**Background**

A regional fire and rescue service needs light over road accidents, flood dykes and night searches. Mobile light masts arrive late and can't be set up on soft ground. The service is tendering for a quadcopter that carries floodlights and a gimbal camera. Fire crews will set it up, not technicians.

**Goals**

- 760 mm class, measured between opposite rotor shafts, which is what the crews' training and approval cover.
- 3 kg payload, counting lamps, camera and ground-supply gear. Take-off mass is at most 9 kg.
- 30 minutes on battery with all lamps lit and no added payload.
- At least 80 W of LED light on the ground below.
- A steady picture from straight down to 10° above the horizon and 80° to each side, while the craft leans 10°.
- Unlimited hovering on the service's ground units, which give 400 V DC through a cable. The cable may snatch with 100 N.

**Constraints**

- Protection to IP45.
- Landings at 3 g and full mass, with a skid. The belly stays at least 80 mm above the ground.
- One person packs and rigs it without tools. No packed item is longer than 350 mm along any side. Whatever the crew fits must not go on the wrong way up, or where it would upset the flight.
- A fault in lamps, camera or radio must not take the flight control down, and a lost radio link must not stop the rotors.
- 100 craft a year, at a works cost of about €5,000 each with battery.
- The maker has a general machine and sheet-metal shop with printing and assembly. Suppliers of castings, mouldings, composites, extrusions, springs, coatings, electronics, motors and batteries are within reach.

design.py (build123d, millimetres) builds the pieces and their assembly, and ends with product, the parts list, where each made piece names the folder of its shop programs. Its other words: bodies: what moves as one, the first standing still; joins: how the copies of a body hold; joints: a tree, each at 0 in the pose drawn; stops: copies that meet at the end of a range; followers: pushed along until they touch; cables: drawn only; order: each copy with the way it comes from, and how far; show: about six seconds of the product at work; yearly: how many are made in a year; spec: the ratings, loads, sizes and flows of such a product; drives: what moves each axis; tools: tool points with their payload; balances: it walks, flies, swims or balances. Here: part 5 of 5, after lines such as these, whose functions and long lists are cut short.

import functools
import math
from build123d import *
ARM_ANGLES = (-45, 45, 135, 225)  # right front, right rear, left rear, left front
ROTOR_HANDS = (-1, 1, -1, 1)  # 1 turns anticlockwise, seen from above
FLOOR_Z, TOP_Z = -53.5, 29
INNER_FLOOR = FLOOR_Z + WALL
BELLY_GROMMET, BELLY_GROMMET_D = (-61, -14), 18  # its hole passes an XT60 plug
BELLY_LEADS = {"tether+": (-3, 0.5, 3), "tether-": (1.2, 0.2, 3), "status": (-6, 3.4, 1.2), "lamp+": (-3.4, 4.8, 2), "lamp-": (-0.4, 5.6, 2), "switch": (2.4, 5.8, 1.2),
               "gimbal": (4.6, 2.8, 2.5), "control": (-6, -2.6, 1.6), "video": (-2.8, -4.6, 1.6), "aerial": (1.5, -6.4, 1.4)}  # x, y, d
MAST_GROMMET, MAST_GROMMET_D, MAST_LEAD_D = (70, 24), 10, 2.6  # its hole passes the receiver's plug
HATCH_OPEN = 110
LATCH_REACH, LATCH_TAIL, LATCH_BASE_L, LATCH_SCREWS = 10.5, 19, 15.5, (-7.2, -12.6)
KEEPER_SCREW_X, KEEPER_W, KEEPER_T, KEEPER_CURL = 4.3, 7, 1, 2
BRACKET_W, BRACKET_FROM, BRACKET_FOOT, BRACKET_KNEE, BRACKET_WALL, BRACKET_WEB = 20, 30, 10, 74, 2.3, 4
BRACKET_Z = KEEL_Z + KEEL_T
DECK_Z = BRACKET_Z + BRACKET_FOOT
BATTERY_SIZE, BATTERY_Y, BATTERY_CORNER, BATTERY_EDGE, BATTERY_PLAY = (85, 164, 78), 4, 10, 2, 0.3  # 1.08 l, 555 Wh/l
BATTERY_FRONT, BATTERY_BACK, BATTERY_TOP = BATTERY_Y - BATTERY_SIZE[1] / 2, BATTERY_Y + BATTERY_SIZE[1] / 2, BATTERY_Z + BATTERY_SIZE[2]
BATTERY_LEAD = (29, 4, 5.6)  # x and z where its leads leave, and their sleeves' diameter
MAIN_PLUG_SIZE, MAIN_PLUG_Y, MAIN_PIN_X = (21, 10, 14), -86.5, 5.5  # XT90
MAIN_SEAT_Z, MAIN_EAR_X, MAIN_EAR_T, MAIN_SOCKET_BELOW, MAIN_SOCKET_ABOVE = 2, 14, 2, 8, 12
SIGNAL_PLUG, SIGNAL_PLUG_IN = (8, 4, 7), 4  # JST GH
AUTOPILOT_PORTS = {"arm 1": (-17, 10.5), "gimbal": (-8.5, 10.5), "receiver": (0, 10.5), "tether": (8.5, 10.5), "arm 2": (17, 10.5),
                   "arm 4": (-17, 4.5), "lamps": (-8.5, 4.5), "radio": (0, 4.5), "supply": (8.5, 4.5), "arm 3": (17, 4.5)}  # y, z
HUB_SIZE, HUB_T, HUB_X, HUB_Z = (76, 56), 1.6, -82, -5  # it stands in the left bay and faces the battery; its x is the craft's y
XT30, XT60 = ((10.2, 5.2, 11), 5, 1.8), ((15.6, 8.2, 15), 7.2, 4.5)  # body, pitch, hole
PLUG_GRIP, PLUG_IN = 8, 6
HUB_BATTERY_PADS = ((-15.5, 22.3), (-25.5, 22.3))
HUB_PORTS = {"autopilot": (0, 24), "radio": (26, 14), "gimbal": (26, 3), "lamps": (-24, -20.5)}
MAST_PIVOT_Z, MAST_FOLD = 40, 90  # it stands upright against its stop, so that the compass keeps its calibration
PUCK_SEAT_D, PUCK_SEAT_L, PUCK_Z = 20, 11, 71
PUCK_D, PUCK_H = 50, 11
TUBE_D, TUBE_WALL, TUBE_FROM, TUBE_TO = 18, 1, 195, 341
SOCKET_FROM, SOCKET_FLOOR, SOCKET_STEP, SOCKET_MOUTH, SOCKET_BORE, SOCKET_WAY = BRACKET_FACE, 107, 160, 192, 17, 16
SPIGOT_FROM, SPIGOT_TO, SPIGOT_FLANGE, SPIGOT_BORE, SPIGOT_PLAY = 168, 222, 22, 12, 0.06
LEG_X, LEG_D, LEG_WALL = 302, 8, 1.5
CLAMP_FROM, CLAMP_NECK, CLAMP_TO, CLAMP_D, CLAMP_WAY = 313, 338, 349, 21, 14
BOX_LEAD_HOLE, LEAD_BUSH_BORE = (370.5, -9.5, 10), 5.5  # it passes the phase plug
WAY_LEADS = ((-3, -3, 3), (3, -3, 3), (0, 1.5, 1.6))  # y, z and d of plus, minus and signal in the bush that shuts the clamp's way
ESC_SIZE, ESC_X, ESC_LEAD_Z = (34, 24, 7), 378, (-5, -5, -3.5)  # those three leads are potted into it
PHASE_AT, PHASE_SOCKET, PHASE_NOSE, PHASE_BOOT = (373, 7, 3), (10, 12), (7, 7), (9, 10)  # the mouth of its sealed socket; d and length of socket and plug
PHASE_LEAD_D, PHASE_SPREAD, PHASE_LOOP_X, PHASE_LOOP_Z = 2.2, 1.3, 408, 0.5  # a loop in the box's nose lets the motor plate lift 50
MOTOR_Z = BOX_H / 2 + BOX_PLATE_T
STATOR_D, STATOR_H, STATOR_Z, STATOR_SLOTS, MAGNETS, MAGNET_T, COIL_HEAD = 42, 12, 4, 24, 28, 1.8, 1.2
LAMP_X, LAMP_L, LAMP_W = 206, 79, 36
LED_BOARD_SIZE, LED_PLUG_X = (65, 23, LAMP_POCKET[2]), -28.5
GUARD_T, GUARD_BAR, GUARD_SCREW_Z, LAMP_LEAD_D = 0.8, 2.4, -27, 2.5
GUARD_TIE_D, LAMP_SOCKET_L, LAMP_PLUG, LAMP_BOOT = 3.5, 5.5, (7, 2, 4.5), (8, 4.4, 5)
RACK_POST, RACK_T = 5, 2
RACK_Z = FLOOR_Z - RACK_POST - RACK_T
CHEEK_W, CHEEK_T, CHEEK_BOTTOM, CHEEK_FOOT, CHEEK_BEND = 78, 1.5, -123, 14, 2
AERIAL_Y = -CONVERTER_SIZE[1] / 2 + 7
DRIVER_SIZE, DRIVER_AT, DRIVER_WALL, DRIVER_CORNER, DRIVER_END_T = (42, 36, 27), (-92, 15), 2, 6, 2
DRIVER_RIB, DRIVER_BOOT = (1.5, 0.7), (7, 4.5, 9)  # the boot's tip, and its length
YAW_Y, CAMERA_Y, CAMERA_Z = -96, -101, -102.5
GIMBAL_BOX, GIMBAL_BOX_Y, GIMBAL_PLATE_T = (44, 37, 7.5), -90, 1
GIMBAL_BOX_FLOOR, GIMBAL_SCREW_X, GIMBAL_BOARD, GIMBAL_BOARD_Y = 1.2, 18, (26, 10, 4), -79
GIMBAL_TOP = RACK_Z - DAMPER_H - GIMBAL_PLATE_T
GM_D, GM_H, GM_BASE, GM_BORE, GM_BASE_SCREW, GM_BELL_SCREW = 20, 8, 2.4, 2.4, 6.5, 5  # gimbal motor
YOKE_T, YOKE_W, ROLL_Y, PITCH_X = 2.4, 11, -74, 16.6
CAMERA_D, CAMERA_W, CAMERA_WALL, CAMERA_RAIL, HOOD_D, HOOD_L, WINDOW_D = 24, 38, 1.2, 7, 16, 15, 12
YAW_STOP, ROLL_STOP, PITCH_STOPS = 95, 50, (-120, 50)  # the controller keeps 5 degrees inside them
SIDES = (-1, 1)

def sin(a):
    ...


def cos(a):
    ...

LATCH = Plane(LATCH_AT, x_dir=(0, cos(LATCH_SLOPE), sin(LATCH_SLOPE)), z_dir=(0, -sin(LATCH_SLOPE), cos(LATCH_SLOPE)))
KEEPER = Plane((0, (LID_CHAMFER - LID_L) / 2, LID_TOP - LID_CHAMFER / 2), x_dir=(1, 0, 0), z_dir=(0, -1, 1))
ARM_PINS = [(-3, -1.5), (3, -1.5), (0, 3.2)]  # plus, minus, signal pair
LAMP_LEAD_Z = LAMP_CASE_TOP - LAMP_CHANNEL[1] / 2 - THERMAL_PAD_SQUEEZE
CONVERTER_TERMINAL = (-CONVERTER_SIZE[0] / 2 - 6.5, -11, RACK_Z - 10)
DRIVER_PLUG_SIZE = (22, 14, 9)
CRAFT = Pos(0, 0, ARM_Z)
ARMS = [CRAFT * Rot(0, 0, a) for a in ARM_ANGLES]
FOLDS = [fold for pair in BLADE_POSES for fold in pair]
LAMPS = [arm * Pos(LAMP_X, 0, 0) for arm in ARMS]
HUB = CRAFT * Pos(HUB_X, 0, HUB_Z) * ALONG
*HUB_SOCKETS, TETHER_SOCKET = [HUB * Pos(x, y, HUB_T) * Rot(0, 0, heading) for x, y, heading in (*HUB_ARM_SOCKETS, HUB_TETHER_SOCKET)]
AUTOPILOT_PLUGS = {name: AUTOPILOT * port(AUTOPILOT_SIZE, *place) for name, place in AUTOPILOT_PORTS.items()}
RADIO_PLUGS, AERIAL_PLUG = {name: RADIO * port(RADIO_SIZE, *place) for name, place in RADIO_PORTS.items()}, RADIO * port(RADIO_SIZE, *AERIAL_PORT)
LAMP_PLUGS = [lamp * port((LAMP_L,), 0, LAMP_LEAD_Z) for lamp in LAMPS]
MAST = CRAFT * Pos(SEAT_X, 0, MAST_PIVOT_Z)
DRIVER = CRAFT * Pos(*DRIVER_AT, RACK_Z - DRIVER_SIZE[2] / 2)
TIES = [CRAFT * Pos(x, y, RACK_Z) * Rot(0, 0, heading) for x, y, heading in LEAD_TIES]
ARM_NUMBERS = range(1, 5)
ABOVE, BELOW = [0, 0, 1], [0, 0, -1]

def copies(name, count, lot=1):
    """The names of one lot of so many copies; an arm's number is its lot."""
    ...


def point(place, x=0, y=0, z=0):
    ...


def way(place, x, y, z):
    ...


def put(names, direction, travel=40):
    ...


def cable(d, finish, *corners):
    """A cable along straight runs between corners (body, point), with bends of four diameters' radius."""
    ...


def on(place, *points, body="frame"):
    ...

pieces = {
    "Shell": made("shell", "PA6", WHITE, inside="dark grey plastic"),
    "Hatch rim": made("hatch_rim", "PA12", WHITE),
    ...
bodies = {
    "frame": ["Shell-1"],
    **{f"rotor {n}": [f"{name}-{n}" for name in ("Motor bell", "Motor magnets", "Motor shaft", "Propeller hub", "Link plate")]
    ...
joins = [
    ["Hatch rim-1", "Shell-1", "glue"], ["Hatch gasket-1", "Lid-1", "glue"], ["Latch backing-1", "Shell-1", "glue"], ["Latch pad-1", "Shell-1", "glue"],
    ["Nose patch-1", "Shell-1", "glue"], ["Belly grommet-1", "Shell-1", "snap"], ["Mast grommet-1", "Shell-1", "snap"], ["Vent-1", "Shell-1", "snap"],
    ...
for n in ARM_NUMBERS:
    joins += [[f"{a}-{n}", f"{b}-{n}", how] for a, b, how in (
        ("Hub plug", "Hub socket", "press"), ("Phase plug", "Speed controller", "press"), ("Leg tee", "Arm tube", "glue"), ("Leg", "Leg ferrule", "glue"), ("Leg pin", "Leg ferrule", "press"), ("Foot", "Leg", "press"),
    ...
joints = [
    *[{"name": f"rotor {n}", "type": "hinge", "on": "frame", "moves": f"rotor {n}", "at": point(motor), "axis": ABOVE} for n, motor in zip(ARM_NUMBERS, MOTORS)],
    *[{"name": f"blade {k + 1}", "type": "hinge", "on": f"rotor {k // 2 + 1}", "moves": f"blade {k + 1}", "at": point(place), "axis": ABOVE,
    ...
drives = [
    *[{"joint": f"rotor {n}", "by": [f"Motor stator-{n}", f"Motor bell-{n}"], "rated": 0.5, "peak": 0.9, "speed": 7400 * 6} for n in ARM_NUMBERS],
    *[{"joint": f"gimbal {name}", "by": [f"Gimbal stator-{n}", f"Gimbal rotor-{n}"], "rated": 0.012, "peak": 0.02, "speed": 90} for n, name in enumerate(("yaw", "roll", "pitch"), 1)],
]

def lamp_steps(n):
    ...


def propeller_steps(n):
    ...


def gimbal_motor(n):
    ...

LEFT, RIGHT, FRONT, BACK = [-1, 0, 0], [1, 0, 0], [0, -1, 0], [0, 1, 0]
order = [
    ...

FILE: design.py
    {"group": "gimbal", "steps": [
        {"put": ["Gimbal plate-1"]}, put(gimbal_motor(1), BELOW), put(copies("Gimbal short screw", 2, 1), ABOVE),
        {"group": "gimbal box", "steps": [{"put": ["Gimbal box-1"]}, put("Gimbal controller-1", ABOVE)]},
        put(copies("Damper", 4), ABOVE), put("@gimbal box", BELOW), put(copies("Gimbal box screw", 2), ABOVE),
        put("Yaw arm-1", BELOW), put(copies("Gimbal screw", 2, 1), BELOW), put(gimbal_motor(2), FRONT), put(copies("Gimbal screw", 2, 3), BACK),
        put("Roll arm-1", FRONT), put(copies("Gimbal screw", 2, 2), FRONT), put("@camera", LEFT), put(copies("Gimbal screw", 2, 4), RIGHT)]},
    {"group": "driver", "steps": [
        {"put": ["Driver case-1"]}, put("Lamp driver-1", LEFT, 60),
        *[put(names, side) for n, side in ((1, RIGHT), (2, LEFT)) for names in (f"Driver end-{n}", copies("Driver end screw", 4, n), f"Driver plug-{n}")], put("Driver boot-1", LEFT)]},
    {"group": "front cheek", "steps": [{"put": ["Rack cheek-1"]}, put("Video aerial-1", BELOW), put(copies("Aerial screw", 2), ABOVE)]},
    {"group": "rack", "steps": [
        {"put": ["Rack plate-1"]}, put("Tether converter-1", BELOW), put(copies("Converter screw", 4), ABOVE), put("Tether eye-1", BELOW), put("@front cheek", FRONT, 80), put(copies("Cheek screw", 4, 1), FRONT),
        put("Rack cheek-2", BACK), put(copies("Cheek screw", 4, 2), BACK), put("@driver", LEFT), put(copies("Driver screw", 2), ABOVE), put("@gimbal", BELOW, 60), put(copies("Gimbal stop screw", 2), ABOVE)]},
    put("@rack", BELOW), put(copies("Rack screw", 4), BELOW, 30),
    *[step for n in ARM_NUMBERS for step in lamp_steps(n)],
    {"put": copies("Cable tie", len(TIES)), "in_place": "tied"},
    *[step for n in ARM_NUMBERS for step in propeller_steps(n)],
    {"group": "battery", "steps": [{"put": ["Battery-1"]}, put("Battery pad-1", BELOW), put("Lifting loop-1", ABOVE)]},
    put("@battery", ABOVE, 100), {"put": ["Battery strap-1"], "in_place": "threaded"},  # the open strap is passed under the deck first, and is only closed here
    put("Battery plug-1", ABOVE, 80),
    {"group": "lid", "steps": [{"put": ["Lid-1"]}, put("Hatch gasket-1", BELOW)]},
    put("@lid", ABOVE), put("Hinge bolt-1", LEFT, 60), put("Hinge nut-1", RIGHT), put("Keeper-1", list(KEEPER.z_dir)), put(copies("Keeper screw", 2), list(KEEPER.z_dir)),
    put("Latch pad-1", list(LATCH.z_dir)), {"put": ["Latch base-1", "Latch lever-1", "Latch bail-1"], "path": [way(LATCH.location, 2 * KEEPER_CURL, 0, 0), way(LATCH.location, 0, 0, 40)]},
    {**put(copies("Latch screw", 2), list(LATCH.z_dir)), "aside": {name: way(LATCH.location, LATCH_TAIL - 4, 0, 8) for name in ("Latch lever-1", "Latch bail-1")}},
    put("@mast", ABOVE), *[put(name, FRONT) for name in ("Mast washer-1", "Mast spring-1", "Mast spring-2", "Mast bolt-1")], put("Mast washer-2", BACK), put("Mast nut-1", BACK),
]

# Supply. A lead with several cores, and a mated pair of the driver's plugs, are each drawn as one
#   44.4 V from the battery, 28 A in a hover at 9 kg and 70 A peak, through its own fuse, the anti-spark plug and the hub's ideal diode.
#     The tether converter, when a tether is used, gives 50 V through its own diode switch and joins behind that diode and the shunt: it can't charge the pack,
#     the pack takes over at once if the tether fails, and the shunt reads the pack's current alone. The tether's earth core ends on the converter's case.
#     The converter's status lead tells the flight controller two things: a tether is plugged in (a contact in the inlet, which needs no power), and its 50 V is good.
#     The craft is dead only with both the battery plug and the tether pulled.
#     Each arm: hub plug, 14 AWG pair (sleeved where it passes the bracket), blind-mate connector, speed controller (17 A peak, set not to brake into the rail), phase plug, motor.
#     Lamps: 5 A fuse on the hub, lamp driver, one lead of 24 V 1 A to each LED board. Each board's thermistor dims its lamp from 80 C, as on the ground without the rotors' wash.
#   Three converters hang on that rail, each behind a fuse of its own, so that a short in radio or gimbal leaves the flight controller running:
#     5 V, 0.6 A of 3 A: flight controller, and through it the satellite receiver.
#     12 V, 0.42 A of 0.6 A: radio.
#     12 V, 0.33 A of 0.6 A: gimbal controller, which drives the three gimbal motors, reads their encoders and passes the camera's video to the radio.
#   The flight controller signals to each speed controller, switches the lamps, and sends the gimbal its set points and the craft's heading over a UART.
#   There are no brakes and no stop button.
# Fail-safe. A lost radio link never stops the rotors: the flight controller holds its place for 3 s, then flies home by satellite and lands; without a fix, or with
#   a tether plugged in, it lands where it is. A low battery does the same, and so does a tether that loses its 50 V.
#   The rotors stop when it disarms after landing, or on the pilot's guarded kill switch.
RED, BLACK_LEAD, SIGNAL = "red rubber", "black rubber", "white rubber"
POLES = ((-1, RED), (1, BLACK_LEAD))
BELLY_GAP, UNDER_RACK = FLOOR_Z - RACK_POST / 2, RACK_Z - 5
POWER_LANE, SIGNAL_LANE = BRACKET_Z + 1.7, DECK_Z - 4  # heights in the tunnel under the deck
POWER_X, SIGNAL_X = BATTERY_SIZE[0] / 2 + 4, BATTERY_SIZE[0] / 2 + 6.5  # ways along the battery's sides
MAIN_LEAD_WAYS = ((-63, ((-65, -78, 15), (-35, -96, -11), (-13, -102, -28))), (-67.5, ((-69, -80, 18), (-29, -99, -3), (-2, -100, -24))))
LOW_LANES, LOW_X = {"gimbal": -10.5, "tether": 10}, SIGNAL_X + 2.5  # beside the power leads, under the other signals
LANES = {"aerial": -13, "arm 4": -11.3, "video": -9.5, "lamps": -7.7, "autopilot": 8, "radio": 10.3, "arm 3": 12.6}
PLUG_BACK = SIGNAL_PLUG[2] - SIGNAL_PLUG_IN
DRIVER_PLUG_TOP = RACK_Z - (DRIVER_SIZE[2] - DRIVER_PLUG_SIZE[1]) / 2
DRIVER_OUT = (DRIVER_AT[0] - DRIVER_SIZE[0] / 2 - DRIVER_END_T - DRIVER_PLUG_SIZE[2] - DRIVER_BOOT[2], DRIVER_AT[1], RACK_Z - DRIVER_SIZE[2] / 2)
GIMBAL_BOARD_TOP, GIMBAL_SLOT_Y = GIMBAL_TOP - GIMBAL_BOX[2] + GIMBAL_BOX_FLOOR + GIMBAL_BOARD[2], GIMBAL_BOARD_Y - 1


def from_hub(name, out, shift=0, high=6):
    """From the plug in one of the board's own keyed sockets."""
    x, y = HUB_PORTS[name]
    return on(HUB, (x + shift, y, HUB_T + high), (x + shift, y, out))


def from_plug(place, out=7):
    return on(place, (0, 0, PLUG_BACK), (0, 0, PLUG_BACK + out))


def from_socket(place, kind, s, out=10):
    """From the plug in an XT socket on the hub."""
    (_, _, high), pitch, _ = kind
    return on(place, (s * pitch / 2, 0, high + PLUG_GRIP), (s * pitch / 2, 0, high + PLUG_GRIP + out))


def through_belly(lead, high, low):
    x, y = BELLY_GROMMET[0] + BELLY_LEADS[lead][0], BELLY_GROMMET[1] + BELLY_LEADS[lead][1]
    return on(CRAFT, (x, y, high), (x, y, low))


def into_bay_lane(place):
    """From a plug in the right bay to the way along the battery."""
    x, y, z = point(place, 0, 0, PLUG_BACK)
    return [("frame", [x, y, z]), ("frame", [SIGNAL_X, y, z])]


def across(lane, left=SIGNAL_X + 2):
    """Under the deck, from the right bay to the left."""
    return on(CRAFT, (SIGNAL_X, LANES[lane], SIGNAL_LANE), (-left, LANES[lane], SIGNAL_LANE))


def low_across(name):
    """From the flight controller's upper row, down between the other plugs' leads, and along the keel to the left bay."""
    (y, z), lane = AUTOPILOT_PORTS[name], LOW_LANES[name]
    return from_plug(AUTOPILOT_PLUGS[name], 9) + on(CRAFT, (LOW_X, y / 2, z - 20), (LOW_X, y / 2, -28), (LOW_X, lane, POWER_LANE), (-POWER_X + 6, lane, POWER_LANE))


def tether_lead(s):
    x, y, z = from_socket(TETHER_SOCKET, XT60, s)[1][1]
    return [*from_socket(TETHER_SOCKET, XT60, s), ("frame", [x, y, z - 17])]


def to_lamp(n):
    return on(LAMP_PLUGS[n - 1], (0, 0, 22), (0, 0, LAMP_BOOT[2]))


def under_tie(n):
    return on(TIES[n - 1], *[(x, 0, RACK_T + LAMP_LEAD_D / 2) for x in (-9, 9)])


def battery_lead(s):
    """It rises along the pack's face and arches over, which leaves slack to pull the plug and room for a finger at each of its ends."""
    (x, z, d), top = BATTERY_LEAD, MAIN_SEAT_Z + MAIN_SOCKET_ABOVE + MAIN_PLUG_SIZE[2]
    y = BATTERY_FRONT + 0.5 - d / 2
    return on(CRAFT, (s * x, y, z), (s * x, y, top + 12), (s * MAIN_PIN_X, MAIN_PLUG_Y, top + 12), (s * MAIN_PIN_X, MAIN_PLUG_Y, top))


def main_lead(k, s):
    """Soldered to board and socket on the bench; it runs through the rib's window and over the left front bracket."""
    (u, v), (x, corners), end = HUB_BATTERY_PADS[k], MAIN_LEAD_WAYS[k], MAIN_SEAT_Z - MAIN_SOCKET_BELOW
    return on(CRAFT, (HUB_X + HUB_T, u, HUB_Z + v), (x, u, HUB_Z + v), *corners, (s * MAIN_PIN_X, MAIN_PLUG_Y, end - 6), (s * MAIN_PIN_X, MAIN_PLUG_Y, end))


def into_controller(k):
    """Through the bush in the clamp's way."""
    y, z, _ = WAY_LEADS[k]
    return [(TUBE_TO - 8, y, z), (CLAMP_TO + 4, y, z), (ESC_X - ESC_SIZE[0] / 2, y, ESC_LEAD_Z[k])]


def phase_lead(k):
    """From the plug round the box's nose, back along the other side and up into the motor."""
    (x, y, z), (hole_x, hole_y, _), a, b = PHASE_AT, BOX_LEAD_HOLE, PHASE_SPREAD * cos(120 * k), PHASE_SPREAD * sin(120 * k)
    return [(x + PHASE_BOOT[1], y + a, z + b), (PHASE_LOOP_X + a, y + a, z + b), (PHASE_LOOP_X + a, hole_y - a, PHASE_LOOP_Z + b),
            (hole_x + b, hole_y - a, PHASE_LOOP_Z + b), (hole_x + b, hole_y - a, MOTOR_Z + STATOR_Z)]


def arm_cables(n):
    arm, socket, a = ARMS[n - 1], HUB_SOCKETS[n - 1], ARM_ANGLES[n - 1]
    side, end, plug_back, leads = math.copysign(1, cos(a)), math.copysign(1, sin(a)), SPIGOT_FROM + 10, []
    for k, ((s, colour), (y, z)) in enumerate(zip(POLES, ARM_PINS)):
        hub, root = from_socket(socket, XT30, s, 14), on(arm, (BRACKET_KNEE - 4, 1.2 * y, 0), (SOCKET_FLOOR + 5, 1.2 * y, 0), (SOCKET_STEP - 10, y, z), (SOCKET_STEP, y, z))
        lane = 3.2 * end + 1.6 * s
        under = on(CRAFT, (-POWER_X, lane, POWER_LANE), (POWER_X, lane, POWER_LANE), (POWER_X, lane, -26 - 2 * s * end), (POWER_X, (28 + 2 * s * end) * end, -14 - 2 * s * end)) if side > 0 else []
        leads.append(cable(3, colour, *hub, *under, *root))
        leads.append(cable(3, colour, *on(arm, (plug_back, y, z), (SPIGOT_TO + 10, y, z), (LEG_X - 15, 1.4 * y, z), (LEG_X + 15, 1.4 * y, z), *into_controller(k))))
    y, z = ARM_PINS[2]
    under = across(f"arm {n}") if side < 0 else []
    leads.append(cable(1.6, SIGNAL, *into_bay_lane(AUTOPILOT_PLUGS[f"arm {n}"]), *under, *on(arm, (BRACKET_KNEE - 4, 0, 1.8), (SOCKET_FLOOR + 5, 0, 1.8), (SOCKET_STEP - 10, y, z), (SOCKET_STEP, y, z))))
    leads.append(cable(1.6, SIGNAL, *on(arm, (plug_back, y, z), (SPIGOT_TO + 10, y, z), (LEG_X - 15, 3.6, z), (LEG_X + 12, 3.6, z), *into_controller(2))))
    return leads + [cable(PHASE_LEAD_D, colour, *on(arm, *phase_lead(k))) for k, colour in enumerate((RED, "yellow rubber", BLACK_LEAD))]


def to_gimbal(x):
    """Under the rack and in between the dampers, with slack for their travel."""
    return on(CRAFT, (-60 + x / 2, -63 + x / 2, UNDER_RACK), (x, -63 + x / 2, UNDER_RACK), (x, GIMBAL_SLOT_Y + 1.5, RACK_Z - 1.6), (x, GIMBAL_SLOT_Y, GIMBAL_BOARD_TOP))


def gimbal_harness(d, dx, dy, reach):
    """Through the hollow shafts, as far as the roll motor (1), the pitch motor (2) or the camera (3)."""
    board, over, under = (5 + 3 * dx, GIMBAL_SLOT_Y), GIMBAL_TOP + 4, GIMBAL_TOP - GM_H - YOKE_T - 4.6
    corners = on(CRAFT, (*board, GIMBAL_BOARD_TOP), (*board, over), (dx, YAW_Y + dy, over)) + on(CRAFT, (dx, YAW_Y + dy, under), body="yaw arm")
    if reach == 1:
        return cable(d, BLACK_LEAD, *corners, *on(CRAFT, (dx, ROLL_Y - GM_BASE / 2, under), (dx, ROLL_Y - GM_BASE / 2, CAMERA_Z + GM_D / 2), body="yaw arm"))
    z, front, out = CAMERA_Z + dy, ROLL_Y - GM_H - YOKE_T - 3.2, CAMERA_W / 2 + 4.5
    corners += on(CRAFT, (dx, ROLL_Y + 7, under), (dx, ROLL_Y + 7, z), body="yaw arm") + on(CRAFT, (dx, front, z), (out, front, z), (out, CAMERA_Y + dx, z), body="roll arm")
    return cable(d, BLACK_LEAD, *corners, *(on(CRAFT, (PITCH_X, CAMERA_Y + dx, z), body="roll arm") if reach == 2 else on(CRAFT, (5, CAMERA_Y + dx, z), body="camera")))


cables = [
    *[cable(4, colour, *battery_lead(s)) for s, colour in POLES],
    *[cable(4, colour, *main_lead(k, s)) for k, (s, colour) in enumerate(POLES)],
    *[lead for n in ARM_NUMBERS for lead in arm_cables(n)],
    cable(2, SIGNAL, *into_bay_lane(AUTOPILOT_PLUGS["supply"]), *across("autopilot"), *from_hub("autopilot", 30)[::-1]),
    cable(2, BLACK_LEAD, *into_bay_lane(RADIO_PLUGS["supply"]), *across("radio"), *from_hub("radio", 30)[::-1]),
    cable(1.6, SIGNAL, *into_bay_lane(AUTOPILOT_PLUGS["radio"]), *into_bay_lane(RADIO_PLUGS["autopilot"])[::-1]),
    cable(MAST_LEAD_D, BLACK_LEAD, *on(MAST, (0, PUCK_D / 2, PUCK_Z + 4.5), (-2, PUCK_D / 2 + 12, PUCK_Z + 4.5), (-4, 26, 32), (0, 9, 22), body="mast"),
          *on(CRAFT, (*MAST_GROMMET, TOP_Z + 14), (*MAST_GROMMET, TOP_Z - 11), (53, 21, TOP_Z - 13)), *from_plug(AUTOPILOT_PLUGS["receiver"], 18)[::-1]),
    *[cable(3, colour, *tether_lead(s), *through_belly(lead, INNER_FLOOR + 10, CONVERTER_TERMINAL[2])) for lead, (s, colour) in zip(("tether+", "tether-"), POLES)],
    *[cable(2, colour, *from_hub("lamps", 21 + s, 2 * s, 11), *through_belly(lead, INNER_FLOOR + 10, RACK_Z - 1), *on(CRAFT, (-64.4 + 1.5 * s, 6, RACK_Z), (-64.4 + 1.5 * s, 6, DRIVER_PLUG_TOP))) for lead, (s, colour) in zip(("lamp+", "lamp-"), POLES)],
    cable(1.2, SIGNAL, *into_bay_lane(AUTOPILOT_PLUGS["lamps"]), *across("lamps"), *through_belly("switch", SIGNAL_LANE, RACK_Z), *on(CRAFT, (-61, 9, RACK_Z), (-61, 9, DRIVER_PLUG_TOP))),
    cable(2.5, BLACK_LEAD, *from_hub("gimbal", 26), *through_belly("gimbal", INNER_FLOOR + 14, UNDER_RACK), *to_gimbal(-1)),
    cable(1.6, BLACK_LEAD, *low_across("gimbal"), *on(CRAFT, (-56, -25, POWER_LANE), (-68, -28, SIGNAL_LANE + 5)), *through_belly("control", SIGNAL_LANE + 5, UNDER_RACK), *to_gimbal(-7)),
    cable(1.2, BLACK_LEAD, *low_across("tether"), *on(CRAFT, (-58, 8, POWER_LANE), (-70, 0, SIGNAL_LANE)), *through_belly("status", SIGNAL_LANE, CONVERTER_TERMINAL[2])),
    cable(1.6, BLACK_LEAD, *into_bay_lane(RADIO_PLUGS["video"]), *across("video", POWER_X), *through_belly("video", SIGNAL_LANE, UNDER_RACK), *to_gimbal(-4)),
    cable(1.4, BLACK_LEAD, *into_bay_lane(AERIAL_PLUG * Pos(0, 0, 1)), *across("aerial", 34), *through_belly("aerial", SIGNAL_LANE - 1, UNDER_RACK), *on(CRAFT, (-68.5, AERIAL_Y, CHEEK_BOTTOM + 14), (-68.5, AERIAL_Y, CHEEK_BOTTOM))),
    *[cable(LAMP_LEAD_D, BLACK_LEAD, *on(CRAFT, (-64, y, DRIVER_PLUG_TOP), (-64, y, BELLY_GAP), (*turn, BELLY_GAP)), *under_tie(n), *to_lamp(n)) for n, y, turn in ((1, 15, (50, -27)), (2, 21, (40, 50)))],
    cable(LAMP_LEAD_D, BLACK_LEAD, *on(CRAFT * Pos(*DRIVER_OUT), (0, 1.5, 0), (-11, 1.5, 0), (0, 30, 3)), *on(CRAFT, (-108, 49, RACK_Z + 5)), *under_tie(3), *to_lamp(3)),
    cable(LAMP_LEAD_D, BLACK_LEAD, *on(CRAFT * Pos(*DRIVER_OUT), (0, -1.5, 0), (-12, -1.5, 0), (-4, -18, 20)), *on(CRAFT, (-100, -45, RACK_Z + 12)), *to_lamp(4)),
    *[cable(1.2, BLACK_LEAD, *on(lamp, (LAMP_SOCKET_L - LAMP_L / 2, 0, LAMP_LEAD_Z), (LED_PLUG_X - 2, 0, LAMP_LEAD_Z))) for lamp in LAMPS],
    *[cable(1.2, colour, *on(DRIVER, (end * (DRIVER_SIZE[0] / 2 - 3), 2 * s, 0), (end * (DRIVER_SIZE[0] / 2 - 5), 2 * s, 0))) for end in SIDES for s, colour in POLES],
    *[cable(0.6, BLACK_LEAD, *on(CRAFT, (x, GIMBAL_SLOT_Y - 2, GIMBAL_BOARD_TOP), (x, YAW_Y + GM_D / 2 - 0.5, GIMBAL_TOP - GM_BASE / 2))) for x in (-3.6, -2.6)],
    *[gimbal_harness(0.6, 0.75 * cos(60 * k), 0.75 * sin(60 * k), k // 2 + 1) for k in range(6)],  # phases and encoder of each motor; the camera's supply and video
]

product = {
    "name": "Lighting quadcopter with gimbal camera",
    "yearly": 100,
    "pieces": pieces,
    "bodies": bodies,
    "joins": joins,
    "joints": joints,
    "stops": [{"joint": joint, "at": end, "between": pair} for joint, ends, pair in (
        ("hatch", [HATCH_OPEN], ["Lid-1", "Hatch rim-1"]), ("mast", [0, MAST_FOLD], ["Mast knuckle-1", "Mast foot-1"]), ("gimbal yaw", [-YAW_STOP, YAW_STOP], ["Yaw arm-1", "Gimbal box-1"]),
        ("gimbal roll", [-ROLL_STOP, ROLL_STOP], ["Roll arm-1", "Yaw arm-1"]), ("gimbal pitch", PITCH_STOPS, ["Camera case-1", "Roll arm-1"])) for end in ends],
    "followers": [{"joint": "bail", "between": ["Latch bail-1", "Keeper-1"], "toward": -1}],
    "drives": drives,
    "tools": [{"on": "Rack plate-1", "at": point(CRAFT, 0, 0, RACK_Z), "payload_kg": 3}],
    "balances": True,
    "cables": cables,
    "order": order,
    "show": [
        {"move": {f"blade {k + 1}": -fold for k, fold in enumerate(FOLDS)}, "seconds": 1},
        {"light": True, "move": {**{f"rotor {n}": 720 * hand for n, hand in zip(ARM_NUMBERS, ROTOR_HANDS)}, "gimbal yaw": -70, "gimbal pitch": -30}, "seconds": 1.5, "steady": True},
        {"move": {**{f"rotor {n}": 2160 * hand for n, hand in zip(ARM_NUMBERS, ROTOR_HANDS)}, "gimbal yaw": 70, "gimbal roll": 30, "gimbal pitch": -100}, "seconds": 2, "steady": True},
        {"move": {**{f"rotor {n}": 3240 * hand for n, hand in zip(ARM_NUMBERS, ROTOR_HANDS)}, "gimbal yaw": 0, "gimbal roll": -20, "gimbal pitch": 20}, "seconds": 1.5, "steady": True},
    ],
    "spec": {"grams": 4650 + 1100, "volts": 44.4, "ip": 45, "loads": [
        {"on": "Motor plate-1", "newtons": 40, "way": ABOVE},  # one rotor's full thrust
        {"on": "Foot-1", "newtons": 66, "way": ABOVE},  # a landing of 9 kg at 3 g
        {"on": "Foot-1", "newtons": 40, "way": way(ARMS[0], 0, 1, 0)},  # and its skid
        {"on": "Tether eye-1", "newtons": 100, "way": BELOW},  # the tether's weight and drag, with a snatch
        {"on": "Rack plate-1", "newtons": 90, "way": BELOW}]},  # 3 kg of payload in that landing
}
